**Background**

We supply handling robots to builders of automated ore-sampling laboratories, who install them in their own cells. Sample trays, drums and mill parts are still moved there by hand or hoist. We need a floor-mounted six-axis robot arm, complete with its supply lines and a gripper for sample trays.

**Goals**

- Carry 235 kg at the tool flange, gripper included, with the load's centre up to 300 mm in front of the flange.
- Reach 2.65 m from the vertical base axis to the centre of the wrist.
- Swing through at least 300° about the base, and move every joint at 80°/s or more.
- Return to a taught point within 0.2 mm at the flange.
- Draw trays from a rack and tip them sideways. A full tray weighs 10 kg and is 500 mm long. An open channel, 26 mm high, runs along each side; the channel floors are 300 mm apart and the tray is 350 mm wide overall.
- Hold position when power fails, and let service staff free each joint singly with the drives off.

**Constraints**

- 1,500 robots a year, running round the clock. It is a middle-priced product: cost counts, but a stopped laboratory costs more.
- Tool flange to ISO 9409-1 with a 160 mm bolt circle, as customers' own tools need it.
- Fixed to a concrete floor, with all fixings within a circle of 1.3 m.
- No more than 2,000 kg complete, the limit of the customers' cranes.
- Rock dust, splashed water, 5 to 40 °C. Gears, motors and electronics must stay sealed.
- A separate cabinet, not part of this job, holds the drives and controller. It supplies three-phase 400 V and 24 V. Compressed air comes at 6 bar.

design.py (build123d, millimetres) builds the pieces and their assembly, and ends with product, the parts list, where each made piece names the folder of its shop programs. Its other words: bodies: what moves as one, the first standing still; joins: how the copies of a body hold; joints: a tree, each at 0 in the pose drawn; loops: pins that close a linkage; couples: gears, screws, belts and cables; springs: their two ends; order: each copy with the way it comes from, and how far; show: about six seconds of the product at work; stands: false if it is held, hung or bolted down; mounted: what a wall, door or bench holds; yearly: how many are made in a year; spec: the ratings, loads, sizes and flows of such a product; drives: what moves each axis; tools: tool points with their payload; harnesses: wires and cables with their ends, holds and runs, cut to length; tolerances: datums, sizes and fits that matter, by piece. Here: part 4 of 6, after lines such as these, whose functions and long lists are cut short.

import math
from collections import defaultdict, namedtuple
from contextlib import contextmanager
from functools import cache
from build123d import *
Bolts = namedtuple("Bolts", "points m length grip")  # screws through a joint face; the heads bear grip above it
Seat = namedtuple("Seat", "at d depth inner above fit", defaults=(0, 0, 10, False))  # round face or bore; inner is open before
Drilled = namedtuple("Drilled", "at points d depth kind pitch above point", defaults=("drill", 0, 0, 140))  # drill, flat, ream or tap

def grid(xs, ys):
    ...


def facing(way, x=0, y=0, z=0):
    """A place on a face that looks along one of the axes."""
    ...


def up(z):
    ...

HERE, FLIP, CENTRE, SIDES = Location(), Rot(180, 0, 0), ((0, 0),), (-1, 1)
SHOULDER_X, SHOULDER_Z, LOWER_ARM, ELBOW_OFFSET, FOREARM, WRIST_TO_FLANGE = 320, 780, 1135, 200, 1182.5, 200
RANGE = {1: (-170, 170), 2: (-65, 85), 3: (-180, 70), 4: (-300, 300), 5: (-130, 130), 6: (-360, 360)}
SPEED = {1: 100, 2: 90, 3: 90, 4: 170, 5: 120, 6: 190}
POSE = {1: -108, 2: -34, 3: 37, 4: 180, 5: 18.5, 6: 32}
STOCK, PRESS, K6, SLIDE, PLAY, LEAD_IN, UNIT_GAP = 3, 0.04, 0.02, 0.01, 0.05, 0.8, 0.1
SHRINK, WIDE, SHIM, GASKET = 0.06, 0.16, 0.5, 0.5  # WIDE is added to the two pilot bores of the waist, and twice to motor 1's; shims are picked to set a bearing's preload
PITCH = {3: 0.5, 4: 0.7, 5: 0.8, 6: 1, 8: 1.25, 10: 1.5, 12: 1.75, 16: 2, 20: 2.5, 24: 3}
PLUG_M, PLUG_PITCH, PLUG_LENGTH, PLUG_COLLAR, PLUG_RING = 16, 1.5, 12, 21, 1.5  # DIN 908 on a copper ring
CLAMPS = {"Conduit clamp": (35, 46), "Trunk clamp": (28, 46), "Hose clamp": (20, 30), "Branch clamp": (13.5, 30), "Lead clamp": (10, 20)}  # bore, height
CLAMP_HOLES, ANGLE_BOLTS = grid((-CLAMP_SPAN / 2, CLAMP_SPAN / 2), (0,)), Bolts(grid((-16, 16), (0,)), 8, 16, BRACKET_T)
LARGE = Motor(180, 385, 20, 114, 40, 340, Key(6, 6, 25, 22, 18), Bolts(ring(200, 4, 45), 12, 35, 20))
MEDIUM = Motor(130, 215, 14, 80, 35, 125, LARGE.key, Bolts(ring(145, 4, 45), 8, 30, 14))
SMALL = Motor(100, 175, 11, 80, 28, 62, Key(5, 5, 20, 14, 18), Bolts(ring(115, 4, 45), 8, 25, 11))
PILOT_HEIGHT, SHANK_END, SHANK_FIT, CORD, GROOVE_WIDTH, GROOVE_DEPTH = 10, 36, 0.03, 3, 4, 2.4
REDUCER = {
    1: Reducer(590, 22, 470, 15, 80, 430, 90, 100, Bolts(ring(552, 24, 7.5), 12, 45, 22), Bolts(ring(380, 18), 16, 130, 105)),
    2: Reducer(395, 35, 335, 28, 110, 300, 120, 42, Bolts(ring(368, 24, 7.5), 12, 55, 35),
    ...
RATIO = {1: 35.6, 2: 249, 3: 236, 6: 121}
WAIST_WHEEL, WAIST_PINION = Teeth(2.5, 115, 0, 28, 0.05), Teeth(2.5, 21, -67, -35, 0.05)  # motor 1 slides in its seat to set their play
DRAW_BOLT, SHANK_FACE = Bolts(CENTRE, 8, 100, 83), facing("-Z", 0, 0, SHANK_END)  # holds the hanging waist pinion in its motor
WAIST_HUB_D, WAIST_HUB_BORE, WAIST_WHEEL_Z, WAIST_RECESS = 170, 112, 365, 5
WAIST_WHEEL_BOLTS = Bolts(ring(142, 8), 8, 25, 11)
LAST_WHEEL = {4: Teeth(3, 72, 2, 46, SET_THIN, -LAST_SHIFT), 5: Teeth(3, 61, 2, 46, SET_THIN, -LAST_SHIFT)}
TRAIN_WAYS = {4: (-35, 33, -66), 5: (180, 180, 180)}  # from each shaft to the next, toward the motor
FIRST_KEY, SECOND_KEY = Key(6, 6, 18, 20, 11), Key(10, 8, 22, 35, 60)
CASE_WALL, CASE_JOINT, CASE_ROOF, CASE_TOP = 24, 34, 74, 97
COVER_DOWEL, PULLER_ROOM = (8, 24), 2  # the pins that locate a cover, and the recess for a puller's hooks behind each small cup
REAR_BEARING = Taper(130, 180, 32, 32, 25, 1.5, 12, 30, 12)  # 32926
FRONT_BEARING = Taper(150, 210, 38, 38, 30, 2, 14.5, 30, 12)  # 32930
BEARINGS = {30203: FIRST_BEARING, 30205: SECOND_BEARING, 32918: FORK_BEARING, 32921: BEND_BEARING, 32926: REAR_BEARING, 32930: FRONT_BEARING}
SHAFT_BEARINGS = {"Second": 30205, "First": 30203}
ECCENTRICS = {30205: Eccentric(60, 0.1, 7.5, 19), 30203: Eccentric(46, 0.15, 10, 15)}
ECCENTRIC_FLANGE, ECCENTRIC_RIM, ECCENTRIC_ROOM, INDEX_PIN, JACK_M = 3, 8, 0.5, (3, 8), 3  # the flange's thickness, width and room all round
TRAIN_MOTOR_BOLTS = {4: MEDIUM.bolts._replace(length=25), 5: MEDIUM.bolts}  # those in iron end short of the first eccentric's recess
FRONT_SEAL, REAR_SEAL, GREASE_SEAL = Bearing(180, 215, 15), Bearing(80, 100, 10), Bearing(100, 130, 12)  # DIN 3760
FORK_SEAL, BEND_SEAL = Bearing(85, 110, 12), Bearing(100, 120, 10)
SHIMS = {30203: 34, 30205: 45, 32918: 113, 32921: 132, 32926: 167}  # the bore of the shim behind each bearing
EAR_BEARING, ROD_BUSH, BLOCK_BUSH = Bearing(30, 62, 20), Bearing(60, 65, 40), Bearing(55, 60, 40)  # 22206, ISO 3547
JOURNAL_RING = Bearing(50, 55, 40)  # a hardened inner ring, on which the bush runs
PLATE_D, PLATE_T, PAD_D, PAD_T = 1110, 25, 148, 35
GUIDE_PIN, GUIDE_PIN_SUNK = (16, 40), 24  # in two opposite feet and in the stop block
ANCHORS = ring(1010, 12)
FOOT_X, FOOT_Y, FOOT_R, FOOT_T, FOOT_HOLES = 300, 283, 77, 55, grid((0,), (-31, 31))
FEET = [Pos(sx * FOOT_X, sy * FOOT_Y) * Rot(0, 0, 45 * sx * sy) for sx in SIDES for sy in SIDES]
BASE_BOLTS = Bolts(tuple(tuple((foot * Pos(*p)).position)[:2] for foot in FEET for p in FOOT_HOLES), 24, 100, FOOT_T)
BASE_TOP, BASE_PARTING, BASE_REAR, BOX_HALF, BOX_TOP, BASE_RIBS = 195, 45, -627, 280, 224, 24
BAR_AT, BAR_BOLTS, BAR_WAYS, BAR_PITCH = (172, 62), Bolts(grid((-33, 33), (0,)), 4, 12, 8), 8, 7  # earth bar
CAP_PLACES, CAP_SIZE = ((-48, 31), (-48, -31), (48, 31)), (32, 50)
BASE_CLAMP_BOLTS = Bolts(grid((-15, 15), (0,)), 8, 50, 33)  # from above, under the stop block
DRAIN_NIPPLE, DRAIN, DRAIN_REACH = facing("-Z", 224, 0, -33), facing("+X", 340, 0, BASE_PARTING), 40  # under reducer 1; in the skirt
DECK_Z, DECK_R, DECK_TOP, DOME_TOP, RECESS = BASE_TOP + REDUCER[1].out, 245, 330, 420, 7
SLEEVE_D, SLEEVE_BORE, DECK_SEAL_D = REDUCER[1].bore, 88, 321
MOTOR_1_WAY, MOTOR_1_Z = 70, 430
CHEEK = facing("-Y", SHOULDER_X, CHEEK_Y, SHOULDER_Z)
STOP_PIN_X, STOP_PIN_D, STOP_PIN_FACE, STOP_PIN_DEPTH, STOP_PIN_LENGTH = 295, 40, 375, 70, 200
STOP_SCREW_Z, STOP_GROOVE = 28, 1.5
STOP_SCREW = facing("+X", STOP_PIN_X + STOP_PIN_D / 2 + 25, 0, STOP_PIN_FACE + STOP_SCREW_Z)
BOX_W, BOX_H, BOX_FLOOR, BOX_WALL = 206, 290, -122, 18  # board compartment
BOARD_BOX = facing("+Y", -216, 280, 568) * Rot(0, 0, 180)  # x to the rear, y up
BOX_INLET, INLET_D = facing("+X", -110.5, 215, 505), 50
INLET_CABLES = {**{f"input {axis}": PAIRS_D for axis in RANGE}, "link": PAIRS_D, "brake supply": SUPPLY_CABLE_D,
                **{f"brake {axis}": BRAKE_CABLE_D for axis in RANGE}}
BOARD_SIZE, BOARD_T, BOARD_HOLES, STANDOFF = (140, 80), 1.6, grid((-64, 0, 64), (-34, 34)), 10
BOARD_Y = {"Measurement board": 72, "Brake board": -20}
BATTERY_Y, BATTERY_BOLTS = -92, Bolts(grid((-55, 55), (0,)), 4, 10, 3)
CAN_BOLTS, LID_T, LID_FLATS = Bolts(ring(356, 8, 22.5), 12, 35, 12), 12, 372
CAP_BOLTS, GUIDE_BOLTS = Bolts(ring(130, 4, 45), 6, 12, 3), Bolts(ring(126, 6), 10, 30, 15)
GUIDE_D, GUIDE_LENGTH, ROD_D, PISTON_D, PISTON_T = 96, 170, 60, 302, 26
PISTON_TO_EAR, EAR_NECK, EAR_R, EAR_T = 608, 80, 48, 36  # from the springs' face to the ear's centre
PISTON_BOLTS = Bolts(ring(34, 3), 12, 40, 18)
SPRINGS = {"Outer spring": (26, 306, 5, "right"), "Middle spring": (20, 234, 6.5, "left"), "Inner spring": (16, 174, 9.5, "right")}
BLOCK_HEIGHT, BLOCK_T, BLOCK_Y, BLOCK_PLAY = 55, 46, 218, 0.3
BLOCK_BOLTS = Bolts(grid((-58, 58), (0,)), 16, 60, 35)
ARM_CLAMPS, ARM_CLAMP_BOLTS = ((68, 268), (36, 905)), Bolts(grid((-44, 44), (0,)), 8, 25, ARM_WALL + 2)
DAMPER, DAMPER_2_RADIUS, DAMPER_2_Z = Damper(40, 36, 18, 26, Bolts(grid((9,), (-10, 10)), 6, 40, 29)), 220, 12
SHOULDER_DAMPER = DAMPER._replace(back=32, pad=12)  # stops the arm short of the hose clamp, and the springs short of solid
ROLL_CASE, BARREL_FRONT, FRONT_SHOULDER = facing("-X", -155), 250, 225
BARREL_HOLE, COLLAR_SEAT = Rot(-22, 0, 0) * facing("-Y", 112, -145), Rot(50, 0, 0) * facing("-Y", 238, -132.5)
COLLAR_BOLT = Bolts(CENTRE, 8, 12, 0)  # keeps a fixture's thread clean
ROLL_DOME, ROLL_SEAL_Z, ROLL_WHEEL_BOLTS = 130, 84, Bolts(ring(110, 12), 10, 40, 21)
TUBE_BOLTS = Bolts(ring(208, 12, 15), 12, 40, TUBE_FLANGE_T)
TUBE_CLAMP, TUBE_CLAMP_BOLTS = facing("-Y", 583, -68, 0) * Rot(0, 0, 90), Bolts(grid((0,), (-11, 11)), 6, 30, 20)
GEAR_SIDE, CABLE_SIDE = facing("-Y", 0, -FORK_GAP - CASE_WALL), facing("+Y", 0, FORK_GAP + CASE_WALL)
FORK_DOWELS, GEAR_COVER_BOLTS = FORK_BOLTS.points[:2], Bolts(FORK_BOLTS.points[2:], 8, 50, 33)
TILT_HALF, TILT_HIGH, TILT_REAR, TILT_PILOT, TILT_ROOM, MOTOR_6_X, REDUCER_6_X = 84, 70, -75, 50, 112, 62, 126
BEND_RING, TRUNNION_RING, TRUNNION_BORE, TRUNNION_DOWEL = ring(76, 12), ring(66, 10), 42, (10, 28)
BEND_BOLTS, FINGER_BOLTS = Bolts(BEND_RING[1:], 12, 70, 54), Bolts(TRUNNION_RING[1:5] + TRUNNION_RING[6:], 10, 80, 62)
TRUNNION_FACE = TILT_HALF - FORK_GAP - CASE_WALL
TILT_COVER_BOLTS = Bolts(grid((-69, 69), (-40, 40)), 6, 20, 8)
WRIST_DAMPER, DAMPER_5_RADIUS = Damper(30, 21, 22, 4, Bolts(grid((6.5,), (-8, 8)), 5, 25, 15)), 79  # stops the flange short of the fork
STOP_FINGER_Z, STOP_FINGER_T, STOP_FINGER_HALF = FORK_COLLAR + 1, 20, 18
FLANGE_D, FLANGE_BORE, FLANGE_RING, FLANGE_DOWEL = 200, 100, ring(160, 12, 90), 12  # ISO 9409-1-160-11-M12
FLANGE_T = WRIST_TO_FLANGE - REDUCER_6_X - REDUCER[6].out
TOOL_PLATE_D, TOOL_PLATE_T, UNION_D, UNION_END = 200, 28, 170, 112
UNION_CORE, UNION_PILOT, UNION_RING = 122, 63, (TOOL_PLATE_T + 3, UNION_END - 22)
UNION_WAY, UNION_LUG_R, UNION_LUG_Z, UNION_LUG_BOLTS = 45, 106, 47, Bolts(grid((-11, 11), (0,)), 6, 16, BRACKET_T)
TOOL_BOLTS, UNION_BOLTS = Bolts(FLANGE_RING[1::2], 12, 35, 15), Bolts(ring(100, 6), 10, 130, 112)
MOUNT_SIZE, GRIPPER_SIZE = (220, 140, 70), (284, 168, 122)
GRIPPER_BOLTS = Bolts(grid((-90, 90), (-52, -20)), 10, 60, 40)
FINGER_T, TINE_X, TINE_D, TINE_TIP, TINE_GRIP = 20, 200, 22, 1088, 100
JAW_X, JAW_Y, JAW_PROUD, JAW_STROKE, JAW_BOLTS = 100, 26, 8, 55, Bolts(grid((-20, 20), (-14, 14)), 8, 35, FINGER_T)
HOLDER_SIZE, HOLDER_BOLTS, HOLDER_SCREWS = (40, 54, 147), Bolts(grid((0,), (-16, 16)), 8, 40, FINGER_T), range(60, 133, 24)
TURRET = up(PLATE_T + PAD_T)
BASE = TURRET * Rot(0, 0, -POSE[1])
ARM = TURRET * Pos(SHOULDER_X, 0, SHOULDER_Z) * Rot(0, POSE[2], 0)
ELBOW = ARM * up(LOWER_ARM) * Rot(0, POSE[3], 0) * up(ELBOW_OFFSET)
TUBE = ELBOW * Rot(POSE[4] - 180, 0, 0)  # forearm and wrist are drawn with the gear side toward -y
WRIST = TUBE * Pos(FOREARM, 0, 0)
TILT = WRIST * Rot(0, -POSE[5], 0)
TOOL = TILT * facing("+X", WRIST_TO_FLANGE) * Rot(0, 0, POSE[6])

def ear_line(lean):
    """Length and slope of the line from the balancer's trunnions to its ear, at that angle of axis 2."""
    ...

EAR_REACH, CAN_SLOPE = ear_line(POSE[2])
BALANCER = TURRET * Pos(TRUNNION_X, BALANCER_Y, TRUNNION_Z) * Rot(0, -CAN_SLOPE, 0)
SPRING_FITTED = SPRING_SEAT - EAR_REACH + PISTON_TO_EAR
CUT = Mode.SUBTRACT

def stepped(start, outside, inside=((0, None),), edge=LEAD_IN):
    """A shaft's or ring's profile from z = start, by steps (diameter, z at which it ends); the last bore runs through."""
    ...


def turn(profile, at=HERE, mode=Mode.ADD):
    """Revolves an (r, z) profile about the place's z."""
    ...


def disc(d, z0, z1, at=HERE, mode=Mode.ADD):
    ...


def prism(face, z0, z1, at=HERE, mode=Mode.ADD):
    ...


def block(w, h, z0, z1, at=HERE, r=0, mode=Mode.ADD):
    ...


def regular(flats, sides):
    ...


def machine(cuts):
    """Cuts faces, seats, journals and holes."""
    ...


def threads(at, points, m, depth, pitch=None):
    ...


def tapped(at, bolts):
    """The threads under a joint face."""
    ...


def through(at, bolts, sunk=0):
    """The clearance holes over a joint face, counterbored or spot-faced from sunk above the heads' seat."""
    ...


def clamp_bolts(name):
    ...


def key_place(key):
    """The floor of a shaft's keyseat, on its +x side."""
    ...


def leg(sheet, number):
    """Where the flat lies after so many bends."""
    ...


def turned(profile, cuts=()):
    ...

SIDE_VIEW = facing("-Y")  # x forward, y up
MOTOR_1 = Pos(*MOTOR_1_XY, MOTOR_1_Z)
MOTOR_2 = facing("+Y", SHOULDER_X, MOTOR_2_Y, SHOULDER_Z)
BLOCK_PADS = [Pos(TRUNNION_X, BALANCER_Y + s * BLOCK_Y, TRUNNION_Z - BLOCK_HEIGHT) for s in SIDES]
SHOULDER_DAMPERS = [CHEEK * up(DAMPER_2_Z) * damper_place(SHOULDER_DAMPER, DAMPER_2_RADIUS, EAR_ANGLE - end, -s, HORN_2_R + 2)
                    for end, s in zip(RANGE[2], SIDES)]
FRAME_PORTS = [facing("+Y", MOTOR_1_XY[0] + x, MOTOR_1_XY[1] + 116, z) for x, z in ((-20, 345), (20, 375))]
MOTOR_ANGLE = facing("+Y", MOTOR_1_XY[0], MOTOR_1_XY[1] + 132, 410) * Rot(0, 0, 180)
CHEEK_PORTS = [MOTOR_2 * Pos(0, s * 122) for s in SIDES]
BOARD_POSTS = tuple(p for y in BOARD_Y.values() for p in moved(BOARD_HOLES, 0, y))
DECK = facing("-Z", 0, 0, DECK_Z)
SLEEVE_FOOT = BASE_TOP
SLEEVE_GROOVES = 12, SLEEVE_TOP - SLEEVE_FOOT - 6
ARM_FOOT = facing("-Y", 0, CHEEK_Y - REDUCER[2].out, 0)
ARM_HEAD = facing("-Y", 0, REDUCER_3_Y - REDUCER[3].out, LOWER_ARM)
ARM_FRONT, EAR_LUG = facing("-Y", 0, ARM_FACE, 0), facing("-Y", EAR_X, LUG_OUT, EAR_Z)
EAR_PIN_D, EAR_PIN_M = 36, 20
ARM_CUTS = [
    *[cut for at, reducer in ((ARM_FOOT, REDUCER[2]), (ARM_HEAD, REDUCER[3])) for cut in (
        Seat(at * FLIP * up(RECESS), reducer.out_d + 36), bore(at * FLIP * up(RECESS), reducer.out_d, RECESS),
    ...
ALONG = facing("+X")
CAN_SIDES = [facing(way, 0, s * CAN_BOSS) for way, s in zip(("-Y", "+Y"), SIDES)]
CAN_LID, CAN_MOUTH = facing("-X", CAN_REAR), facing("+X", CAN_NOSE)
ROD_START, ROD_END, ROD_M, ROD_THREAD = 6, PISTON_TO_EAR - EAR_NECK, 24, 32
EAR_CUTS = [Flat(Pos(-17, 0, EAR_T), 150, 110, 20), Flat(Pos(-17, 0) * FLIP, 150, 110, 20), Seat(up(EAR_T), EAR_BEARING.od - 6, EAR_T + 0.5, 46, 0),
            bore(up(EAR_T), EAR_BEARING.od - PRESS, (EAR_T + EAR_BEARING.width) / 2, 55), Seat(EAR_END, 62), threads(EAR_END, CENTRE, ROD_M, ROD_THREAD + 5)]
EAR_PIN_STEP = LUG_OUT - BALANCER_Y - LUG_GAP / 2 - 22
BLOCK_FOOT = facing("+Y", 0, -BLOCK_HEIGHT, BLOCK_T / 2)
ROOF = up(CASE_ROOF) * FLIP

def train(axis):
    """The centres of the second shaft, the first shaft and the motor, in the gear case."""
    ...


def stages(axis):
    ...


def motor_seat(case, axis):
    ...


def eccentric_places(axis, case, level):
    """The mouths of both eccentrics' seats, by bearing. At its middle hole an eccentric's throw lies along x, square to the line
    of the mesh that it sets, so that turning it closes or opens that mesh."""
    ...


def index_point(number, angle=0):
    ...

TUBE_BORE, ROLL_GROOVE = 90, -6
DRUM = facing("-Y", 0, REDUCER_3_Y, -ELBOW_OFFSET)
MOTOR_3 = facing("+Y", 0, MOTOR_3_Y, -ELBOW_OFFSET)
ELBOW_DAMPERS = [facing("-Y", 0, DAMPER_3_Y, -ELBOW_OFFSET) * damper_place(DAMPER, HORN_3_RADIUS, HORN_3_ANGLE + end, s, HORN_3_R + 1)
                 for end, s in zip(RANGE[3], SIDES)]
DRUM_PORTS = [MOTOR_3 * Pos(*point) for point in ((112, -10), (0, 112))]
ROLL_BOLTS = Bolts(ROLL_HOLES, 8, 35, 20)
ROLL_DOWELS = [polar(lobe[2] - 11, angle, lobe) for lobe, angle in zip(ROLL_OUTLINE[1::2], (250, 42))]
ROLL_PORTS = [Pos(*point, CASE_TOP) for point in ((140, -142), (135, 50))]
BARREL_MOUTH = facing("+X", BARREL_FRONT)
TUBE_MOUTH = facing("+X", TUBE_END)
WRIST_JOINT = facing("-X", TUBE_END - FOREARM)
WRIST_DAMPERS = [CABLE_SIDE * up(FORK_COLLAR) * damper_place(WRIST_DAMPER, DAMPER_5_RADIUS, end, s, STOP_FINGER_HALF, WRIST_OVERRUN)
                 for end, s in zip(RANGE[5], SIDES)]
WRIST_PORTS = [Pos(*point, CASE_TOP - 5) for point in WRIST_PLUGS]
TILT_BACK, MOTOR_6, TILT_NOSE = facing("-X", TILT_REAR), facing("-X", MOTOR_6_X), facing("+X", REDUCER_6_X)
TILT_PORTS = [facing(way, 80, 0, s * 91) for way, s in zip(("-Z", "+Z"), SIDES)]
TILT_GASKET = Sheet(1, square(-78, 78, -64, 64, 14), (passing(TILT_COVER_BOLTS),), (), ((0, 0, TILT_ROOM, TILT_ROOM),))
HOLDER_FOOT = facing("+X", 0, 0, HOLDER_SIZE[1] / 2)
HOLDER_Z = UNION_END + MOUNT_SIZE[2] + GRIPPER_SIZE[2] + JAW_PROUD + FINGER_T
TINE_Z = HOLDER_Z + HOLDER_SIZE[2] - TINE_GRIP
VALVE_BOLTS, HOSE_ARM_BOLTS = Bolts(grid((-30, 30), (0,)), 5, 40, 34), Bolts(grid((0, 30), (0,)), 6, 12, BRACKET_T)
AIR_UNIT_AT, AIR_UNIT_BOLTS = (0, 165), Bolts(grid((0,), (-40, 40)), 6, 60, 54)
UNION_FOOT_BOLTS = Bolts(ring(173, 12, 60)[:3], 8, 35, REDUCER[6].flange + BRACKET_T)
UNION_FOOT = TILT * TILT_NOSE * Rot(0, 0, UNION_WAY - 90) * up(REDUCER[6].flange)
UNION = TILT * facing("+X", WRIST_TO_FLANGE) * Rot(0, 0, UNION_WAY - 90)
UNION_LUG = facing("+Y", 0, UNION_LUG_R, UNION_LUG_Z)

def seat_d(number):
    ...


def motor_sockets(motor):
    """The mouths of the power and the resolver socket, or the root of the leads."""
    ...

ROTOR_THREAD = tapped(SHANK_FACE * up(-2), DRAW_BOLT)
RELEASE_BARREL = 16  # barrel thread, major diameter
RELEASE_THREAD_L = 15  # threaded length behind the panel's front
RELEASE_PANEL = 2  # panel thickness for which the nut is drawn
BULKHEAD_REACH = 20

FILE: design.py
def make_bulkhead(passage=0):
    """A round socket or a hose union, M20 x 1.5 through its panel."""
    return turned(stepped(-BULKHEAD_REACH, ((20, 0), (27, 5), (22, BULKHEAD_REACH)), ((passage, None),), 0))


def make_nut(m, flats, height):
    with BuildPart() as nut:
        prism(regular(flats, 6), 0, height)
        disc(m, 0, height, mode=CUT)
    return nut.part


def make_blanking_cap():
    with BuildPart() as cap:
        block(CAP_SIZE[0] + 4, CAP_SIZE[1] + 4, 0, 3, r=4)
        block(*CAP_SIZE, -6, 0, r=3)
    return cap.part


# The air unit lies along y; x is up, and z out from its bracket.
AIR_OUTLET, AIR_INLET = facing("-X", -45, -104, 28), facing("-X", -40, 70, 28)
AIR_PARTS = {"Air knob": [facing("+X", 26, y, 28) for y in (-12, 24)], "Air gauge": [Pos(-4, 12, AIR_UNIT_BOLTS.grip)],
             "Air coil": [facing("+X", 26, 72, 28)]}
STEM_D, STEM_LENGTH = 12, 10


def make_air_unit():
    with BuildPart() as unit:
        block(52, 170, 0, AIR_UNIT_BOLTS.grip, r=6)
        for y in (-42, 22):
            turn([(0, 20), (22, 20), (22, 112), (14, 126), (6, 128), (6, 142), (0, 142)], facing("-X", 0, y, 28))
        disc(26, 80, 118, facing("-Y", 0, 0, 28))
        for port in (AIR_OUTLET, AIR_INLET):
            disc(20, -45, 0, port)
        machine([*through(HERE, AIR_UNIT_BOLTS), *[Seat(at, STEM_D, STEM_LENGTH, above=1) for places in AIR_PARTS.values() for at in places]])
    return unit.part


def make_air_knob():
    return turned(stepped(-STEM_LENGTH, ((STEM_D + K6, 0), (34, 38)), edge=3))


def make_air_gauge():
    return turned(stepped(-STEM_LENGTH, ((STEM_D + K6, 6), (42, 24)), edge=2))


def make_air_coil():
    with BuildPart() as coil:
        block(76, 54, 0, 60, Pos(14, 0), 6)
        disc(STEM_D + K6, -STEM_LENGTH, 0)
    return coil.part

VALVE_PORTS = {"air": facing("+X", 58, -10, 17), "signal": facing("+X", 58, 12, 17), "open": facing("-X", -58, -14, 17),
               "close": facing("-X", -58, 0, 17), "sensors": facing("-X", -58, 15, 17)}


def make_gripper_valve():
    with BuildPart() as valve:
        block(116, 50, 0, VALVE_BOLTS.grip, r=3)
        machine(through(HERE, VALVE_BOLTS))
    return valve.part


UNION_INLETS = [Rot(0, 0, angle) * facing("+Y", 0, UNION_D / 2, UNION_LUG_Z) for angle in (-68, -48, -28)]
UNION_OUTLETS = [Rot(0, 0, angle) * facing("+Y", 0, UNION_D / 2 - 7, UNION_END - 11) for angle in (42, 0, -22)]


def make_union_shaft():
    """The ring runs between its two collars, on bearings, seals and brushes that aren't drawn."""
    steps = ((UNION_CORE + 14, UNION_RING[0] - UNIT_GAP), (UNION_CORE - UNIT_GAP, UNION_RING[1] + UNIT_GAP), (UNION_D - 14, UNION_END),
             (UNION_PILOT - PLAY, UNION_END + 4))
    return turned(stepped(TOOL_PLATE_T, steps, ((UNION_PILOT, TOOL_PLATE_T + 6), (40, None))),
                  through(up(TOOL_PLATE_T), UNION_BOLTS._replace(grip=UNION_END - TOOL_PLATE_T)))


def make_union_ring():
    with BuildPart() as stator:
        turn(stepped(UNION_RING[0], ((UNION_D, UNION_RING[1]),), ((UNION_CORE, None),)))
        block(40, 26, -28, 0, UNION_LUG, 4)
        machine([tapped(UNION_LUG, UNION_LUG_BOLTS)])
    return stator.part


GRIPPER_PORTS = [facing("+Y", x, GRIPPER_SIZE[1] / 2, z) for x, z in ((-45, 35), (-10, 60), (28, 80))]
GRIPPER_LID, GRIPPER_LID_SCREWS = facing("+Y", 88, GRIPPER_SIZE[1] / 2, 56), grid((-34, 34), (-28, 28))
GRIPPER_CAPS = {name: (d, [facing(end, s * GRIPPER_SIZE[0] / 2, y, z) for end, s in zip(("-X", "+X"), SIDES)])
                for name, d, y, z in (("Gripper piston cap", 58, 42, 38), ("Gripper guide cap", 36, 42, 96))}


def make_gripper_body():
    length, high, deep = GRIPPER_SIZE
    with BuildPart() as body:
        block(length, high, 0, deep, r=4)
        block(84, 72, -1, 2, GRIPPER_LID, 4)  # the lid over its switches
        for point in GRIPPER_LID_SCREWS:
            disc(8, 0, 4, GRIPPER_LID * Pos(*point))
        for end, s in zip(("-X", "+X"), SIDES):
            block(62, 72, -28, 1, facing(end, s * length / 2, -36, 62), 6, CUT)
        block(length + 2, 36, deep - 12, deep, Pos(0, -28), mode=CUT)
        block(length - 16, 36 + UNIT_GAP, deep - 34, deep, Pos(0, JAW_Y), mode=CUT)
        block(length - 16, 56 + UNIT_GAP, deep - 34, deep - 14, Pos(0, JAW_Y), mode=CUT)
        machine([*through(HERE, GRIPPER_BOLTS, deep), *[Seat(at, d, 5, above=1) for d, places in GRIPPER_CAPS.values() for at in places]])
    return body.part


def make_gripper_cap(name):
    return turned(stepped(-5, ((GRIPPER_CAPS[name][0] + K6, 3),)))


def make_gripper_jaw():
    with BuildPart() as jaw:
        block(67.8, 56, UNIT_GAP - 34, -14 - UNIT_GAP)
        block(67.8, 36, -15, 1)
        block(67.8, 60, UNIT_GAP, JAW_PROUD)
        machine([tapped(up(JAW_PROUD), JAW_BOLTS)])
    return jaw.part


# ---------------------------------------------------------------- the list of pieces

WHITE, GREY, BLACK = "#e4e2dc paint", "#5a6266 paint", "#1c1c1e paint"
IRON, ALLOY, GEAR_STEEL, SHEET = "ductile iron", "aluminium A356", "case-hardening steel 16MnCr5", "mild steel S235"
PIECES = {}


def made(material, finish, *names):
    for name in names:
        PIECES[name] = {"folder": name.lower().replace(" ", "_"), "material": material, "finish": finish}


def bought(name, sold_as, finish, grams, material="steel C45", **more):
    PIECES[name] = {"bought": sold_as, "material": material, "finish": finish, "grams": grams, **more}


def spot(at, *point):
    return [round(v, 3) for v in (at * Pos(*point) if point else at).position]


def way(at, *direction):
    return [round(v, 6) for v in ((at * Pos(*direction or (0, 0, 1))).position - at.position).normalized()]


def female(*holes):
    return [{"male": False, "d": hole.d, "pitch": hole.pitch, "from": spot(hole.at, *point), "to": spot(hole.at, *point, -hole.depth)}
            for hole in holes for point in hole.points]


def male(d, pitch, z0, z1):
    return [{"male": True, "d": d, "pitch": pitch, "from": [0, 0, z0], "to": [0, 0, z1]}]


made(IRON, WHITE, "Base", "Frame", "Lower arm", "Balancer housing", "Elbow housing", "Forearm tube", "Tilt housing")
made(ALLOY, WHITE, "Wrist fork", "Elbow cover", "Wrist gear cover", "Wrist cable cover", "Tilt cover")
made(GEAR_STEEL, "ground steel", "Waist pinion", "Waist wheel", "Motor pinion")
# Hardened and tempered bar, of quality ME to ISO 6336-5
made("nitriding steel 31CrMoV9", "ground steel", "First wheel", "First pinion shaft", "Second wheel", "Second pinion shaft", "Roll wheel", "Bend wheel")
made("alloy steel 42CrMo4", "steel", "Balancer rod", "Ear pin", "Cable trunnion")
made("alloy steel 42CrMo4", "blackened steel", "Tool flange")
made("alloy steel 42CrMo4", WHITE, "Stop pin")
made("steel C45", WHITE, "Stop block", "Rod guide")
made("steel C45", "zinc steel", "Hose arm", "Stop finger")
made(IRON, WHITE, "Link ear", "Bearing block")
made(IRON, "cast iron", "Piston")
made("steel C45", "steel", "Cable sleeve", "Centring ring")
made("spring steel", "blackened steel", *SPRINGS)
made(SHEET, "#62605c paint", "Floor plate", "Floor pad")
made(SHEET, WHITE, "Balancer lid", "Balancer cap", "Board cover", "Blank cover", "Shoulder bracket")
made(SHEET, GREY, "Hose bracket", "Hose stay", "Valve plate", "Air bracket")
made(SHEET, "zinc steel", "Connector plate", "Customer plate", "Union bracket", "Elbow bracket", "Clamp angle", "Conduit angle")
made(SHEET, BLACK, "Tube cover")
# The gaskets are drawn as squeezed
made("rubber NBR", "black rubber", "Board gasket", "Wrist gasket", "Tube gasket", "Tilt gasket")
made("aluminium 6061-T6", "aluminium", "Tool plate", "Gripper mount", "Rod holder")
made("structural steel S355", "zinc steel", "Finger plate")
made("stainless steel 304", "stainless steel", "Fork rod")
made("FR4", "green plastic", *BOARD_Y)
made("steel C45", "ground steel", "First eccentric", "Second eccentric")
PIECES["Balancer rod"]["threads"] = male(ROD_M, PITCH[ROD_M], ROD_END + 2 * PITCH[ROD_M], ROD_END + ROD_THREAD)
PIECES["Ear pin"]["threads"] = male(EAR_PIN_M, PITCH[EAR_PIN_M], EAR_PIN_STEP - 2 * PITCH[EAR_PIN_M], EAR_PIN_STEP - 28)
PIECES["Link ear"]["threads"] = female(EAR_CUTS[-1])
PIECES["Lower arm"]["threads"] = female(*[cut for cut in ARM_CUTS if isinstance(cut, Drilled) and cut.kind == "tap"])

MOTORS = {"Large": LARGE, "Medium": MEDIUM, "Small": SMALL}
for size, rating, grams in (("Large", "5.5 kW, 28 N m, peak 70 N m, 14 A, brake 45 N m", 26000), ("Medium", "3 kW, 11 N m, peak 30 N m, 7.5 A", 12500),
                            ("Small", "1.8 kW, 6.5 N m, peak 18 N m, 4 A", 6500)):
    for part, finish, share in (("case", BLACK, 0.25), ("stator", "copper", 0.42), ("rotor", "steel", 0.2), ("brake", "zinc steel", 0.12),
                                ("resolver", "brass", 0.01)):
        bought(f"{size} motor {part}", f"AC servo motor 400 V {rating}, with resolver and 24 V spring brake", finish, round(share * grams))
PIECES["Large motor rotor"]["threads"] = female(ROTOR_THREAD)
for axis, rated, grams in ((1, 3140, 92000), (2, 7000, 95000), (3, 4900, 55000), (6, 780, 10000)):
    reducer, sold_as = REDUCER[axis], f"cycloidal reducer {RATIO[axis]} to 1, {rated} N m, with main bearings and lip seal"
    bought(f"Reducer {axis} case", sold_as, "#b4b1ad paint" if axis == 1 else WHITE, round((0.3 if axis == 1 else 0.2) * grams))
    bought(f"Reducer {axis} output", sold_as, "steel", round((0.58 if axis == 1 else 0.78) * grams))
    bought(f"Reducer {axis} input gear", sold_as, "ground steel", round((0.12 if axis == 1 else 0.02) * grams))
    if axis > 1:
        PIECES[f"Reducer {axis} output"]["threads"] = female(tapped(up(reducer.out), reducer.out_bolts))
PIECES["Reducer 1 input gear"]["threads"] = female(tapped(up(WAIST_WHEEL_Z + WAIST_RECESS - BASE_TOP), WAIST_WHEEL_BOLTS))
for (number, bearing), grams in zip(BEARINGS.items(), (75, 150, 840, 1200, 2400, 3900)):
    for part, share in (("cup", 1), ("cone", 2)):
        bought(f"Bearing {number} {part}", "taper roller bearing {}, {} x {} x {}".format(number, *bearing), "ground steel", share * grams // 3,
               "bearing steel 100Cr6")
for number, d in SHIMS.items():
    od = seat_d(number)
    bought(f"Shim {number}", f"precision shim ring {d} x {od} x {SHIM}, in steps of 0.025", "steel", round((od * od - d * d) / 330))
bought("Sealing cap", "rubber-coated end cap 140 x 15, NBR", "black rubber", 150, "rubber NBR")
for part in ("outer", "inner"):
    bought(f"Ear bearing {part} ring", "sealed spherical roller bearing 22206, 30 x 62 x 20", "ground steel", 145, "bearing steel 100Cr6")
SEALS = {"Forearm seal": FRONT_SEAL, "Roll wheel seal": REAR_SEAL, "Bend wheel seal": BEND_SEAL, "Fork seal": FORK_SEAL, "Grease seal": GREASE_SEAL}
for (name, seal), grams in zip(SEALS.items(), (230, 48, 60, 72, 100)):
    bought(name, "rotary shaft seal {} x {} x {}, type A, nbr".format(*seal), "black rubber", grams, "rubber")
for seat in (MEDIUM.pilot, TUBE_BORE, SLEEVE_D, LARGE.pilot, DECK_SEAL_D, *(reducer.body for reducer in REDUCER.values())):
    bought(f"O-ring {seat}", f"O-ring {seat - 2 * CORD} x {CORD}, NBR 70", "black rubber", round(seat / 36), "rubber NBR")
for name, bush in (("Rod bush", ROD_BUSH), ("Block bush", BLOCK_BUSH)):
    bought(name, "wrapped plain bush ISO 3547, {} x {} x {}, PTFE on bronze".format(*bush), "bronze", 140, "phosphor bronze")
bought("Journal ring", "inner ring IR {} x {} x {}, hardened and ground".format(*JOURNAL_RING), "ground steel", 129, "bearing steel 100Cr6")
KEYS = {"Large pinion key": LARGE.key, "Small pinion key": SMALL.key, "First wheel key": FIRST_KEY, "Second wheel key": SECOND_KEY}
for name, key in KEYS.items():
    bought(name, f"parallel key DIN6885 A {key.w} x {key.h} x {key.length}, steel C45", "steel", round(key.w * key.h * key.length / 135))
for name, (d, height) in CLAMPS.items():
    bought(name, f"two-part cable clamp, {d} mm, polyamide", "#cfcdc6 plastic", height, "PA6")
for name, grams, bolts in (("Twin clamp", 170, ARM_CLAMP_BOLTS), ("Forearm clamp", 95, TUBE_CLAMP_BOLTS), ("Base clamp", 125, BASE_CLAMP_BOLTS)):
    bought(name, f"two-part cable {name.lower()} with M{bolts.m} inserts, polyamide", "black plastic", grams, "PA6", threads=female(tapped(HERE, bolts)))
bought("Oil plug", "screw plug DIN908 M16x1.5 with captive copper ring", "blackened steel", 23,
       threads=male(PLUG_M, PLUG_PITCH, 0, PLUG_RING - PLUG_LENGTH))
DAMPERS = {"Damper": DAMPER, "Shoulder damper": SHOULDER_DAMPER, "Wrist damper": WRIST_DAMPER}
for (name, damper), (pad, back) in zip(DAMPERS.items(), ((40, 175), (19, 335), (3, 95))):
    sold_as = f"polyurethane stop buffer {damper.w} x {damper.h} x {damper.pad}, 95 Shore A, bonded to a steel back"
    bought(name, sold_as, "black rubber", pad, "TPU")
    bought(f"{name} back", sold_as, "zinc steel", back)
for name, size, grams in (("Flattened pin", GUIDE_PIN, 53), ("Flattened dowel", COVER_DOWEL, 8), ("Tool dowel", (FLANGE_DOWEL, 28), 20)):
    bought(name, "flattened (diamond) dowel pin {} m6 x {}, hardened and ground".format(*size), "ground steel", grams)
bought("Trunnion dowel", "dowel pin {} m6 x {}, hardened and ground, to ISO 8734".format(*TRUNNION_DOWEL), "ground steel", 17, "bearing steel 100Cr6")
bought("Drain valve", "oil drain valve M16x1.5 with cap, for 8 mm hose", "nickel", 95, "brass C360", threads=male(PLUG_M, PLUG_PITCH, 0, -24))
bought("Earth bar", f"earth terminal bar, {BAR_WAYS} ways to 10 mm2, brass", "brass", 37, "brass C360")
for part, grams, more in (("body", 14, {"threads": male(RELEASE_BARREL, 1, 0, -RELEASE_THREAD_L)}), ("cap", 2, {}),
                          ("nut", 2, {"threads": female(threads(up(-RELEASE_PANEL), CENTRE, RELEASE_BARREL, 3, 1))})):
    bought(f"Release button {part}", "panel push button 16 mm, momentary, flush, 3 A", "stainless steel", grams, "stainless steel 304", **more)
bought("Anchor", "bonded floor anchor M24 with nut and washer", "zinc steel", 350)
bought("Standoff", "male-female hexagon standoff M3 x 10 + 6, 5.5 across flats, brass", "brass", 2, "brass C360",
       threads=male(3, PITCH[3], 0, -6) + female(threads(up(STANDOFF), CENTRE, 3, 6)))
bought("Battery", "lithium primary battery pack 3.6 V 7.2 Ah with protection, in its holder", "blue plastic", 95, "ABS")
for kind, insert in (("Power", "3 modules of 8 contacts + PE, 400 V 16 A"), ("Customer", "10 contacts, 24 V")):
    bought(f"{kind} socket", f"heavy-duty panel socket, size 10 B, {insert}, with coding pin", "#77797a paint", 210, "aluminium A380")
    bought(f"{kind} hood", f"heavy-duty hood plug, size 10 B, side entry, {insert}, with coding bush", BLACK, 260, "aluminium A380")
bought("Signal socket", "M23 panel socket, 12 pins", "nickel", 60, "brass C360", threads=male(20, 1.5, 0, -BULKHEAD_REACH))
bought("Air bulkhead", "push-in bulkhead union for 12 mm hose", "nickel", 70, "brass C360", threads=male(20, 1.5, 0, -BULKHEAD_REACH))
bought("Lock nut", "lock nut M20 x 1.5, brass", "nickel", 6, "brass C360", threads=female(threads(up(4), CENTRE, 20, 4, 1.5)))
bought("Box grommet", f"slit multi-hole sealing grommet {INLET_D} for {len(INLET_CABLES)} cables", "black rubber", 58, "rubber NBR")
bought("Blanking cap", "rectangular blanking plug 32 x 50", "black plastic", 8, "TPE")
for name, finish, grams in (("Air unit", "#8d8b86 paint", 1300), ("Air knob", "#1f5fc8 plastic", 25), ("Air gauge", "white plastic", 60),
                            ("Air coil", "black plastic", 280)):
    bought(name, "air service unit G1/2, 10 bar: filter, regulator of 2 bar at most, gauge and 24 V dump valve", finish, grams, "aluminium A380")
bought("Gripper valve", "5/3 solenoid valve 24 V 2 W with sensor inputs", "#8d8b86 paint", 420, "aluminium A380")
for name, finish, grams in (("Gripper body", "#2e2d2b paint", 11000), ("Gripper jaw", "steel", 1100), ("Gripper piston cap", "aluminium", 30),
                            ("Gripper guide cap", "aluminium", 12)):
    bought(name, "pneumatic long-stroke parallel gripper with rack, cylinder 50, 2 x 55 mm, 195 N a jaw at 2 bar", finish, grams, "aluminium 6061-T6")
for part, grams in (("shaft", 2700), ("ring", 1900)):
    bought(f"Union {part}", "rotary feed-through for robot tools: rotary union of 2 air ways, 10 bar, with slip ring of 4 ways, 60 V 1 A",
           "#454340 paint", grams, "aluminium 7075-T6")
PIECES["Union ring"]["threads"] = female(tapped(UNION_LUG, UNION_LUG_BOLTS))
PIECES["Gripper jaw"]["threads"] = female(tapped(up(JAW_PROUD), JAW_BOLTS))
PIECES |= {name: {"bought": sold_as} for name, sold_as in (
    ("Base bolt", "ISO4017 M24x100"), ("Base washer", "ISO7089 M24"), ("Stop pin screw", "ISO4026 M10x25"), ("Rod screw", "ISO4026 M8x16"),
    ("Earth nut", "ISO4032 M6"), ("Index pin", "ISO2338 {}x{}".format(*INDEX_PIN)),
    ("Cover dowel", "ISO2338 {}x{}".format(*COVER_DOWEL)), ("Guide pin", "ISO2338 {}x{}".format(*GUIDE_PIN)))}

# ---------------------------------------------------------------- where each copy lies, and the order of assembly

PLACES, BODIES, JOINS, JOINTS, COUPLES, DRIVES = defaultdict(list), defaultdict(list), [], [], [], []
BENCHES, HOLDS, MOTOR_PLACES = [[]], {}, {}


def fit(piece, body, *places):
    """Places copies of a piece on a body, and gives their names."""
    names = [f"{piece}-{len(PLACES[piece]) + k + 1}" for k in range(len(places))]
    PLACES[piece] += places
    BODIES[body] += names
    return names


def put(names, at=None, travel=60, **how):
    """A step of the order: the copies come down the z of the place."""
    BENCHES[-1].append({"put": names, **({"from": way(at), "travel": travel} if at else {}), **how})
    return names[0]


def mount(piece, body, at, travel=60, along=None):
    return put(fit(piece, body, at), along or at, travel)


def led_in(piece, body, at, moves):
    return put(fit(piece, body, at), path=[list((at * Pos(*move)).position - at.position) for move in moves])


def begin(piece, body, at):
    return put(fit(piece, body, at))


@contextmanager
def bench(name, at, travel):
    """A group that is built aside, and then brought in."""
    BENCHES.append([])
    yield
    steps = BENCHES.pop()
    BENCHES[-1].append({"group": name, "steps": steps})
    put(["@" + name], at, travel)


def pressed(*pair):
    JOINS.append([*pair, "press"])


def pin_pair(pieces, body, housing, at, points, travel):
    """A round pin and a flattened one, which takes up the error in their distance."""
    line = Rot(0, 0, math.degrees(math.atan2(points[1][1] - points[0][1], points[1][0] - points[0][0])))
    for piece, point in zip(pieces, points):
        pressed(mount(piece, body, at * Pos(*point) * line, travel), housing)


def from_outside(piece, body, at, points, lift, reach=600):
    """Pieces on a circle that are brought in radially, and then go down their holes."""
    for point in points:
        put(fit(piece, body, at * Pos(*point)), path=[[lift * v for v in way(at)], [reach * v for v in way(at, *point, 0)]])


def screw_name(bolts):
    name = f"Screw M{bolts.m}x{bolts.length}"
    PIECES[name] = {"bought": f"ISO4762 M{bolts.m}x{bolts.length}", "finish": "blackened steel" if name in ("Screw M8x25", "Screw M8x50") else "zinc steel"}
    return name


def screw(body, at, bolts, clear=5):
    """Grade 12.9, set with thread-locking compound, as are the ear pin and the rod's thread."""
    return put(fit(screw_name(bolts), body, *[at * Pos(*point, bolts.grip) for point in bolts.points]), at, bolts.length + clear)


def bolt_on(piece, body, at, bolts, travel=40):
    name = mount(piece, body, at, travel)
    screw(body, at, bolts)
    return name


def o_ring(seat, body, at):
    put(fit(f"O-ring {seat}", body, at), in_place="opened")


def plug(body, link, ports):
    for port in ports:
        mount("Oil plug", body, link * port, 20)


def clamp(hold, piece, body, at, *moves):
    """Its halves close round the harness, once that is laid. Where it is led in, its screws come the same way."""
    name, bolts = led_in(piece, body, at, moves) if moves else mount(piece, body, at, 20), clamp_bolts(piece)
    if moves:
        for point in bolts.points:
            last = led_in(screw_name(bolts), body, at * Pos(*point, bolts.grip), ((0, 0, bolts.length + 11), *moves[1:]))
    else:
        last = screw(body, at, bolts)
    HOLDS[hold] = {"by": name, "at": spot(at, 0, 0, CLAMPS[piece][1] / 2), "along": way(at, 0, 1, 0), "after": last}


def post_clamp(bores, piece, body, at, bolts, *moves):
    """It is closed round the harness at an opening, led in with it, and screwed to the wall from outside."""
    name = led_in(piece, body, at, moves)
    closed = screw(body, at, bolts, 15)
    for hold, (across, deep, *_) in bores.items():
        HOLDS[hold] = {"by": name, "at": spot(at, across, 0, -deep), "along": way(at, 0, 1, 0), "after": closed}


def dampers(name, body, link, places):
    for at in places:
        put(fit(name, body, link * at) + fit(f"{name} back", body, link * at), link * at, 40)
        screw(body, link * at, DAMPERS[name].bolts)


def on_sheet(sheet, number, x, y, angle=0, under=False):
    """A place on a sheet piece, by its place in the flat, after so many bends."""
    return leg(sheet, number) * Pos(x, y, 0 if under else sheet.t) * Rot(0, 0, angle) * (FLIP if under else HERE)


def hinge(name, on, moves, at, **more):
    JOINTS.append({"name": name, "type": "hinge", "on": on, "moves": moves, "at": spot(at), "axis": way(at), **more})


def main_axis(axis, on, moves, at):
    hinge(f"axis {axis}", on, moves, at, range=[end - POSE[axis] for end in RANGE[axis]])


def taper_bearing(number, housing, shaft, at, along, travel=40):
    """The outer ring's back lies at the place. Each ring is pressed into its own seat before they meet."""
    rings = fit(f"Bearing {number} cup", housing, at) + fit(f"Bearing {number} cone", shaft, at)
    put(rings, along, travel)
    return rings


def shim(number, body, mouth, along=None):
    """On the floor of that bearing's seat."""
    mount(f"Shim {number}", body, mouth * up(-BEARINGS[number].width - SHIM), 80, along)


def keyed(key, body, at):
    mount(next(name for name in KEYS if KEYS[name] == key), body, at * key_place(key), 10)


# Rated and peak: the motor's torque through the gearing (85% cycloidal, 94% spur), or what the gearing bears if that is less
TORQUE = {1: (3140, 7850), 2: (5920, 14800), 3: (4900, 12250), 4: (1560, 3000), 5: (1345, 2600), 6: (665, 1850)}


def servo(axis, size, body, at, pinion, phase=0, travel=260):
    """A motor with its pinion, O-ring and screws; gives the pinion's name."""
    motor, rotor, shaft = MOTORS[size], f"rotor {axis}", at * Rot(0, 0, phase)
    with bench(f"motor {axis}", at, travel):
        unit = [fit(f"{size} motor {part}", body, at)[0] for part in ("case", "stator", "brake", "resolver")]
        unit += fit(f"{size} motor rotor", rotor, shaft)
        put(unit)
        o_ring(motor.pilot, body, at * up(-PILOT_HEIGHT / 2))
        with bench(f"pinion {axis}", at * FLIP, 60):
            gear = begin(pinion, rotor, shaft)
            keyed(motor.key, rotor, shaft)
        pressed(gear, unit[-1])  # shrunk in cold, so that no force passes through the motor's bearings
        if axis == 1:
            screw(rotor, shaft * SHANK_FACE, DRAW_BOLT)
    screw(body, at, TRAIN_MOTOR_BOLTS.get(axis, motor.bolts))
    hinge(rotor, body, rotor, at)
    DRIVES.append({"joint": f"axis {axis}", "by": [unit[1], unit[-1]], "rated": TORQUE[axis][0], "peak": TORQUE[axis][1],
                   "speed": SPEED[axis], "brake": True})
    MOTOR_PLACES[axis] = unit[0], [at * socket for socket in motor_sockets(motor)]
    return gear


def gearbox(axis, fixed, moving, at, spared=0):
    """So many of its case's holes are spared for a bracket's longer screws."""
    reducer = REDUCER[axis]
    with bench(f"reducer {axis}", at, 80):
        unit = fit(f"Reducer {axis} case", fixed, at) + fit(f"Reducer {axis} output", moving, at)
        put(unit + (fit("Reducer 1 input gear", "centre gear", at) if axis == 1 else []))
        o_ring(reducer.body, fixed, at * up(-7))
    screw(fixed, at, reducer.case_bolts._replace(points=reducer.case_bolts.points[spared:]))
    COUPLES.append({"follows": "centre gear" if axis == 1 else f"rotor {axis}", "drive": f"axis {axis}", "unit": True,
                    "ratio": RATIO[axis] * (-1 if axis == 6 else 1), "between": [f"Reducer {axis} input gear-1", unit[1]]})


def meshing(wheel, pinion, wheel_turn, toward):
    """The turn of a pinion that lies that way from its wheel."""
    return toward + 180 + (180 - (wheel_turn - toward) * wheel.count) / pinion.count


def shaft_bearings(axis, body, case, level):
    """One bearing for each pinion shaft, pressed flush with the back of its eccentric and sunk into that level of the gear case;
    gives eccentric and cone."""
    bearings = {}
    for (name, number), at in zip(SHAFT_BEARINGS.items(), eccentric_places(axis, case, level).values()):
        with bench(f"{name.lower()} eccentric {len(PLACES[f'{name} eccentric']) + 1}", case, 40):
            holder = begin(f"{name} eccentric", body, at)
            cup, cone = taper_bearing(number, body, f"{name.lower()} shaft {axis}", at * Pos(ECCENTRICS[number].throw, 0, -BEARINGS[number].width), at)
        pressed(cup, holder)
        bearings[name] = holder, cone
    return bearings


def index_pins(axis, body, housing, case, level):
    for number, at in eccentric_places(axis, case, level).items():
        pressed(mount("Index pin", body, at * Pos(*index_point(number), -INDEX_PIN[1] - ECCENTRIC_ROOM), 20), housing)


def case_floor(axis, body, housing, case, dowels):
    """Dowels, index pins and the lower bearings; gives these bearings. The fitter finds each eccentric's hole in a trial build
    on slip-fit masters, the second shaft's first, and then presses it in at that hole."""
    pin_pair(("Cover dowel", "Flattened dowel"), body, housing, case * up(CASE_JOINT - COVER_DOWEL[1] / 2), dowels, 20)
    index_pins(axis, body, housing, case, HERE)
    low = shaft_bearings(axis, body, case, HERE)
    for holder, _ in low.values():
        pressed(holder, housing)
    return low


def spur_train(axis, body, case, low, wheel, sense, wheel_turn=0):
    """Both pinion shafts of axis 4 or 5, their upper bearings and shims, and the motor."""
    turns = [wheel_turn]
    for (big, small), toward in zip(stages(axis), TRAIN_WAYS[axis]):
        turns.append(meshing(big, small, turns[-1], toward))
    second, first, _ = (case * Pos(*centre) * Rot(0, 0, angle) for centre, angle in zip(train(axis), turns[1:]))
    gears = {}
    for name, at, key, side in (("First", first, FIRST_KEY, FLIP), ("Second", second, SECOND_KEY, HERE)):
        shaft = f"{name.lower()} shaft {axis}"
        with bench(shaft, case, 110):
            pinion = begin(f"{name} pinion shaft", shaft, at)
            keyed(key, shaft, at)
            gears[name] = pinion, mount(f"{name} wheel", shaft, at, 60, at * side)
        hinge(shaft, body, shaft, at)
    high = shaft_bearings(axis, body, case, ROOF)
    for number, at in eccentric_places(axis, case, ROOF).items():
        shim(number, body, at, case)
    for name, (pinion, gear) in gears.items():
        for pair in ((gear, pinion), (low[name][1], pinion), (high[name][1], pinion)):
            pressed(*pair)
    socket = {4: -90, 5: 180}[axis]
    pinion = servo(axis, "Medium", body, motor_seat(case, axis) * Rot(0, 0, socket), "Motor pinion", -turns[3] - socket, 320)
    for follows, drive, between, (big, small), sign in zip(
            (f"second shaft {axis}", f"first shaft {axis}", f"rotor {axis}"), (f"axis {axis}", f"second shaft {axis}", f"first shaft {axis}"),
            ((gears["Second"][0], wheel), (gears["First"][0], gears["Second"][1]), (pinion, gears["First"][1])), stages(axis), (sense, -1, 1)):
        COUPLES.append({"follows": follows, "drive": drive, "ratio": sign * big.count / small.count, "between": list(between)})


def build_waist():
    begin("Floor plate", "base", Rot(0, 0, -POSE[1]))
    pads = fit("Floor pad", "base", *[BASE * foot for foot in FEET])
    put(pads, BASE)
    JOINS.extend([pad, "Floor plate-1", "weld"] for pad in pads)
    for piece, foot, pad in zip(("Guide pin", "Flattened pin"), FEET[::3], pads[::3]):
        pressed(mount(piece, "base", BASE * foot * up(-GUIDE_PIN_SUNK)), pad)
    put(fit("Anchor", "base", *[BASE * Pos(*point, -PAD_T) for point in ANCHORS]), BASE, 30)
    main_axis(1, "base", "frame", TURRET * up(BASE_TOP))
    hinge("centre gear", "frame", "centre gear", TURRET * up(DECK_Z))
    with bench("base and frame", BASE, 100):
        begin("Base", "base", BASE)
        mount("Drain valve", "base", BASE * DRAIN)
        gearbox(1, "base", "frame", BASE * up(BASE_TOP))
        PLACES["Reducer 1 output"][0] = PLACES["Reducer 1 input gear"][0] = TURRET * up(BASE_TOP)
        mount("Waist wheel", "centre gear", TURRET * up(WAIST_WHEEL_Z))
        screw("centre gear", TURRET * up(WAIST_WHEEL_Z + WAIST_RECESS), WAIST_WHEEL_BOLTS)
        with bench("sleeve", TURRET, 220):
            begin("Cable sleeve", "frame", TURRET * up(SLEEVE_FOOT))
            for z in SLEEVE_GROOVES:
                o_ring(SLEEVE_D, "frame", TURRET * up(SLEEVE_FOOT + z))
        o_ring(DECK_SEAL_D, "frame", TURRET * up(DECK_Z + GROOVE_DEPTH / 2))
        with bench("frame", TURRET, 200):
            begin("Frame", "frame", TURRET)
            mount("Stop pin", "frame", TURRET * facing("-Z", STOP_PIN_X, 0, STOP_PIN_FACE + STOP_PIN_DEPTH), 80)
            mount("Stop pin screw", "frame", TURRET * STOP_SCREW * up(-STOP_GROOVE), 30)
        screw("frame", TURRET * DECK, REDUCER[1].out_bolts)
    from_outside("Base washer", "base", BASE * up(FOOT_T), BASE_BOLTS.points, 20)
    from_outside("Base bolt", "base", BASE * up(FOOT_T + 4), BASE_BOLTS.points, BASE_BOLTS.length + 5)
    pinion = servo(1, "Large", "frame", TURRET * MOTOR_1 * Rot(0, 0, 180), "Waist pinion", meshing(WAIST_WHEEL, WAIST_PINION, 0, MOTOR_1_WAY) - 180, 90)
    COUPLES.append({"follows": "rotor 1", "drive": "centre gear", "ratio": -WAIST_WHEEL.count / WAIST_PINION.count,
                    "between": [pinion, "Waist wheel-1"]})
    plug("frame", TURRET, FRAME_PORTS)

def build_boards():
    floor = TURRET * BOARD_BOX * up(BOX_FLOOR)
    put(fit("Standoff", "frame", *[floor * Pos(*point) for point in BOARD_POSTS]), floor, 20)
    for name, y in BOARD_Y.items():
        bolt_on(name, "frame", floor * Pos(0, y, STANDOFF), Bolts(BOARD_HOLES, 3, 6, BOARD_T), 130)
    bolt_on("Battery", "frame", floor * Pos(0, BATTERY_Y), BATTERY_BOLTS, 130)
    bolt_on("Clamp angle", "frame", TURRET * MOTOR_ANGLE, ANGLE_BOLTS)


def build_shoulder():
    main_axis(2, "frame", "lower arm", TURRET * CHEEK * FLIP)
    gearbox(2, "frame", "lower arm", TURRET * CHEEK)
    PLACES["Reducer 2 output"][0] = ARM * ARM_FOOT * up(-REDUCER[2].out)
    dampers("Shoulder damper", "frame", TURRET, SHOULDER_DAMPERS)
    servo(2, "Large", "frame", TURRET * MOTOR_2 * Rot(0, 0, 90), "Reducer 2 input gear")
    plug("frame", TURRET, CHEEK_PORTS)
    mount("Lower arm", "lower arm", ARM, 400, ARM * ARM_FOOT)
    screw("lower arm", ARM * ARM_FOOT, REDUCER[2].out_bolts)


PISTON = BALANCER * facing("+X", EAR_REACH - PISTON_TO_EAR)
SPRING_FOOT, EAR = PISTON * up(SPRING_FITTED) * FLIP, BALANCER * facing("-Y", EAR_REACH)


def build_balancer():
    hinge("balancer swing", "frame", "balancer", BALANCER * facing("+Y"), range=[-30, 10])
    JOINTS.append({"name": "balancer stroke", "type": "slide", "on": "balancer", "moves": "rod", "at": spot(BALANCER * CAN_MOUTH),
                   "axis": way(PISTON), "range": [round(ear_line(lean)[0] - EAR_REACH) + s for lean, s in zip((-6.5, RANGE[2][1]), SIDES)]})
    mouth, lid = BALANCER * CAN_MOUTH, BALANCER * CAN_LID
    with bench("balancer", TURRET * Rot(0, -88, 0), 700):
        can = begin("Balancer housing", "balancer", BALANCER)
        with bench("guide", mouth, 200):
            guide = begin("Rod guide", "balancer", mouth)
            pressed(mount("Rod bush", "balancer", mouth * up(GUIDE_BOLTS.grip - ROD_BUSH.width)), guide)
            pressed(mount("Rod bush", "balancer", mouth * up(ROD_BUSH.width - GUIDE_LENGTH) * FLIP), guide)
        screw("balancer", mouth, GUIDE_BOLTS)
        for name in SPRINGS:  # a press holds them short until the ear is pinned
            mount(name, "balancer", SPRING_FOOT, 520)
        with bench("rod", lid, 650):
            begin("Balancer rod", "rod", PISTON)
            mount("Piston", "rod", PISTON, 40, lid)
            screw("rod", PISTON * facing("-Z", 0, 0, ROD_START), PISTON_BOLTS)
        with bench("ear", mouth, 60):
            ear = begin("Link ear", "rod", EAR * up(-EAR_T / 2))
            pressed(put(fit("Ear bearing outer ring", "rod", EAR) + fit("Ear bearing inner ring", "lower arm", EAR), EAR), ear)
        bolt_on("Balancer lid", "balancer", lid, CAN_BOLTS)
        bolt_on("Balancer cap", "balancer", lid * up(LID_T), CAP_BOLTS)
        for side, pad in zip(CAN_SIDES, BLOCK_PADS):
            pressed(mount("Journal ring", "balancer", BALANCER * side), can)
            bush = BALANCER * side * up(BLOCK_PLAY + BLOCK_BUSH.width) * FLIP
            with bench(f"block {len(PLACES['Bearing block']) + 1}", BALANCER * side, 60):
                pressed(begin("Bearing block", "frame", TURRET * pad * BLOCK_FOOT.inverse()), mount("Block bush", "frame", bush))
    for pad in BLOCK_PADS:
        screw("frame", TURRET * pad, BLOCK_BOLTS)
    mount("Ear pin", "lower arm", ARM * EAR_LUG, 150)


def build_elbow():
    main_axis(3, "lower arm", "elbow", ELBOW * DRUM * FLIP)
    main_axis(4, "elbow", "forearm", ELBOW * ALONG)
    case, mouth = ELBOW * ROLL_CASE, ELBOW * BARREL_MOUTH
    with bench("upper arm", ELBOW * MOTOR_3, 200):
        housing = begin("Elbow housing", "elbow", ELBOW)
        front = taper_bearing(32930, "elbow", "forearm", ELBOW * facing("+X", FRONT_SHOULDER - FRONT_BEARING.width), mouth, 80)
        pressed(mount("Forearm seal", "elbow", mouth * up(-2) * FLIP, 40, mouth), housing)
        tube = mount("Forearm tube", "forearm", TUBE, 450, mouth)
        shim(32926, "elbow", case)
        rear = taper_bearing(32926, "elbow", "forearm", case * up(-REAR_BEARING.width), case, 80)
        low = case_floor(4, "elbow", housing, case, ROLL_DOWELS)
        with bench("roll wheel", case, 60):
            wheel = begin("Roll wheel", "forearm", TUBE * ROLL_CASE)
            o_ring(TUBE_BORE, "forearm", TUBE * ROLL_CASE * up(ROLL_GROOVE))
        screw("forearm", TUBE * ROLL_CASE, ROLL_WHEEL_BOLTS)  # tightened once the wheel is clocked true within its spigot's play
        spur_train(4, "elbow", case, low, wheel, 1)
        with bench("elbow cover", case, 100):
            cover = begin("Elbow cover", "elbow", case)
            pressed(mount("Roll wheel seal", "elbow", case * up(ROLL_SEAL_Z + REAR_SEAL.width + 1) * FLIP, 80), cover)
            index_pins(4, "elbow", cover, case, ROOF)
        for pair in ((front[0], housing), (rear[0], housing), (front[1], tube), (rear[1], tube)):
            pressed(*pair)
        screw("elbow", case * up(CASE_JOINT), ROLL_BOLTS)
        gearbox(3, "elbow", "lower arm", ELBOW * DRUM)
        PLACES["Reducer 3 output"][0] = ARM * ARM_HEAD * up(-REDUCER[3].out)
        servo(3, "Large", "elbow", ELBOW * MOTOR_3, "Reducer 3 input gear")
        plug("elbow", ELBOW, DRUM_PORTS)
        plug("elbow", case, ROLL_PORTS)
        dampers("Damper", "elbow", ELBOW, ELBOW_DAMPERS)
        screw("elbow", ELBOW * COLLAR_SEAT, COLLAR_BOLT)
    screw("lower arm", ARM * ARM_HEAD, REDUCER[3].out_bolts)


def build_wrist():
    main_axis(5, "forearm", "tilt", WRIST * SIDE_VIEW)
    main_axis(6, "tilt", "tool", TILT * TILT_NOSE)
    case = WRIST * GEAR_SIDE
    mount("Centring ring", "forearm", TUBE * TUBE_MOUTH)
    with bench("wrist", TUBE * TUBE_MOUTH, 60):
        fork = begin("Wrist fork", "forearm", WRIST)
        with bench("tilt housing", WRIST * ALONG, 300):
            begin("Tilt housing", "tilt", TILT)
            gearbox(6, "tilt", "tool", TILT * TILT_NOSE, len(UNION_FOOT_BOLTS.points))
            PLACES["Reducer 6 output"][0] = TOOL * up(REDUCER_6_X - WRIST_TO_FLANGE)
            servo(6, "Small", "tilt", TILT * MOTOR_6, "Reducer 6 input gear")
            mount("Tilt gasket", "tilt", TILT * TILT_BACK)
            bolt_on("Tilt cover", "tilt", TILT * TILT_BACK * up(TILT_GASKET.t), TILT_COVER_BOLTS, 60)
            plug("tilt", TILT, TILT_PORTS)
        low = case_floor(5, "forearm", fork, case, FORK_DOWELS)
        for side, piece, number, seal, bolts, dowel in ((GEAR_SIDE, "Bend wheel", 32921, "Bend wheel seal", BEND_BOLTS, BEND_RING[0]),
                                                        (CABLE_SIDE, "Cable trunnion", 32918, "Fork seal", FINGER_BOLTS, TRUNNION_RING[0])):
            back = WRIST * side * up(-BEARINGS[number].width)
            pressed(mount(seal, "forearm", back * up(-SEALS[seal].width - 1), 80), fork)
            shim(number, "forearm", WRIST * side)
            with bench(piece.lower(), WRIST * side, 110):
                trunnion = begin(piece, "tilt", TILT * side)
                cup, cone = taper_bearing(number, "forearm", "tilt", back, WRIST * side * FLIP, 60)
                pressed(mount("Trunnion dowel", "tilt", TILT * side * Pos(*dowel, TRUNNION_FACE + TRUNNION_DOWEL[1] / 2) * FLIP, 30), trunnion)
                if side is CABLE_SIDE:
                    pressed(mount("Trunnion dowel", "tilt", TILT * side * Pos(*dowel, STOP_FINGER_Z - TRUNNION_DOWEL[1] / 2), 30), trunnion)
            pressed(cup, fork)
            pressed(cone, trunnion)
            if side is CABLE_SIDE:  # this bearing is packed with grease between its two seals
                pressed(mount("Grease seal", "forearm", WRIST * side * up(GREASE_SEAL.width) * FLIP, 60, WRIST * side), fork)
                mount("Stop finger", "tilt", TILT * side * up(STOP_FINGER_Z))
            screw("tilt", TILT * side * up(TRUNNION_FACE), bolts)
        pressed(mount("Sealing cap", "tilt", TILT * GEAR_SIDE * up(LAST_WHEEL[5].z1)), "Bend wheel-1")
        dampers("Wrist damper", "forearm", WRIST, WRIST_DAMPERS)
        spur_train(5, "forearm", case, low, "Bend wheel-1", -1, POSE[5])
        with bench("wrist gear cover", case, 100):
            index_pins(5, "forearm", begin("Wrist gear cover", "forearm", case), case, ROOF)
        screw("forearm", case * up(CASE_JOINT), GEAR_COVER_BOLTS)
        plug("forearm", case, WRIST_PORTS)
    from_outside(screw_name(TUBE_BOLTS), "forearm", WRIST * WRIST_JOINT * up(TUBE_BOLTS.grip), TUBE_BOLTS.points, TUBE_BOLTS.length + 5, 300)
    mount("Union bracket", "tilt", UNION_FOOT)
    screw("tilt", UNION_FOOT * up(-REDUCER[6].flange), UNION_FOOT_BOLTS)
    mount("Tool flange", "tool", TOOL, 250)
    screw("tool", TOOL * up(-FLANGE_T), REDUCER[6].out_bolts)


GRIPPER_MOUNT = TOOL * up(UNION_END)
GRIPPER = GRIPPER_MOUNT * up(MOUNT_SIZE[2])


def build_tool():
    pressed(mount("Tool dowel", "tool", TOOL * Pos(*FLANGE_RING[0], -14) * Rot(0, 0, 90)), "Tool flange-1")
    bolt_on("Tool plate", "tool", TOOL, TOOL_BOLTS, 220)
    put(fit("Union shaft", "tool", TOOL) + fit("Union ring", "tilt", UNION), TOOL, 200)
    screw("tilt", UNION * UNION_LUG, UNION_LUG_BOLTS)
    mount("Gripper mount", "tool", GRIPPER_MOUNT)
    screw("tool", TOOL * up(TOOL_PLATE_T), UNION_BOLTS)
    jaws = {body: GRIPPER * Pos(s * JAW_X, JAW_Y, GRIPPER_SIZE[2]) * Rot(0, 0, 90 - 90 * s) for body, s in zip(("near jaw", "far jaw"), SIDES)}
    unit = fit("Gripper body", "tool", GRIPPER) + [fit("Gripper jaw", body, at)[0] for body, at in jaws.items()]
    caps = [name for piece, (_, places) in GRIPPER_CAPS.items() for name in fit(piece, "tool", *[GRIPPER * at for at in places])]
    put(unit + caps, GRIPPER)
    for name in caps:
        pressed(name, unit[0])  # they come fitted, under circlips
    screw("tool", GRIPPER, GRIPPER_BOLTS)
    for (body, at), jaw in zip(jaws.items(), unit[1:]):
        JOINTS.append({"name": body, "type": "slide", "on": "tool", "moves": body, "at": spot(at), "axis": way(at, -1, 0, 0), "range": [0, JAW_STROKE]})
        # One piston and a rack move both jaws together
        DRIVES.append({"joint": body, "by": [unit[0], jaw], "rated": 195, "peak": 195, "speed": 150})
        foot = at * Pos(TINE_X - JAW_X, 0, JAW_PROUD + FINGER_T)
        holder = foot * HOLDER_FOOT.inverse()
        with bench(body + " finger", at, 40):
            begin("Finger plate", body, at * up(JAW_PROUD))
            mount("Rod holder", body, holder, 40, foot)
            screw(body, foot * FLIP, HOLDER_BOLTS)
            mount("Fork rod", body, foot * up(TINE_Z - HOLDER_Z), 120)
            put(fit("Rod screw", body, *[holder * FLIP * Pos(x, 0) for x in HOLDER_SCREWS]), holder * FLIP, 20)
        screw(body, at * up(JAW_PROUD), JAW_BOLTS)
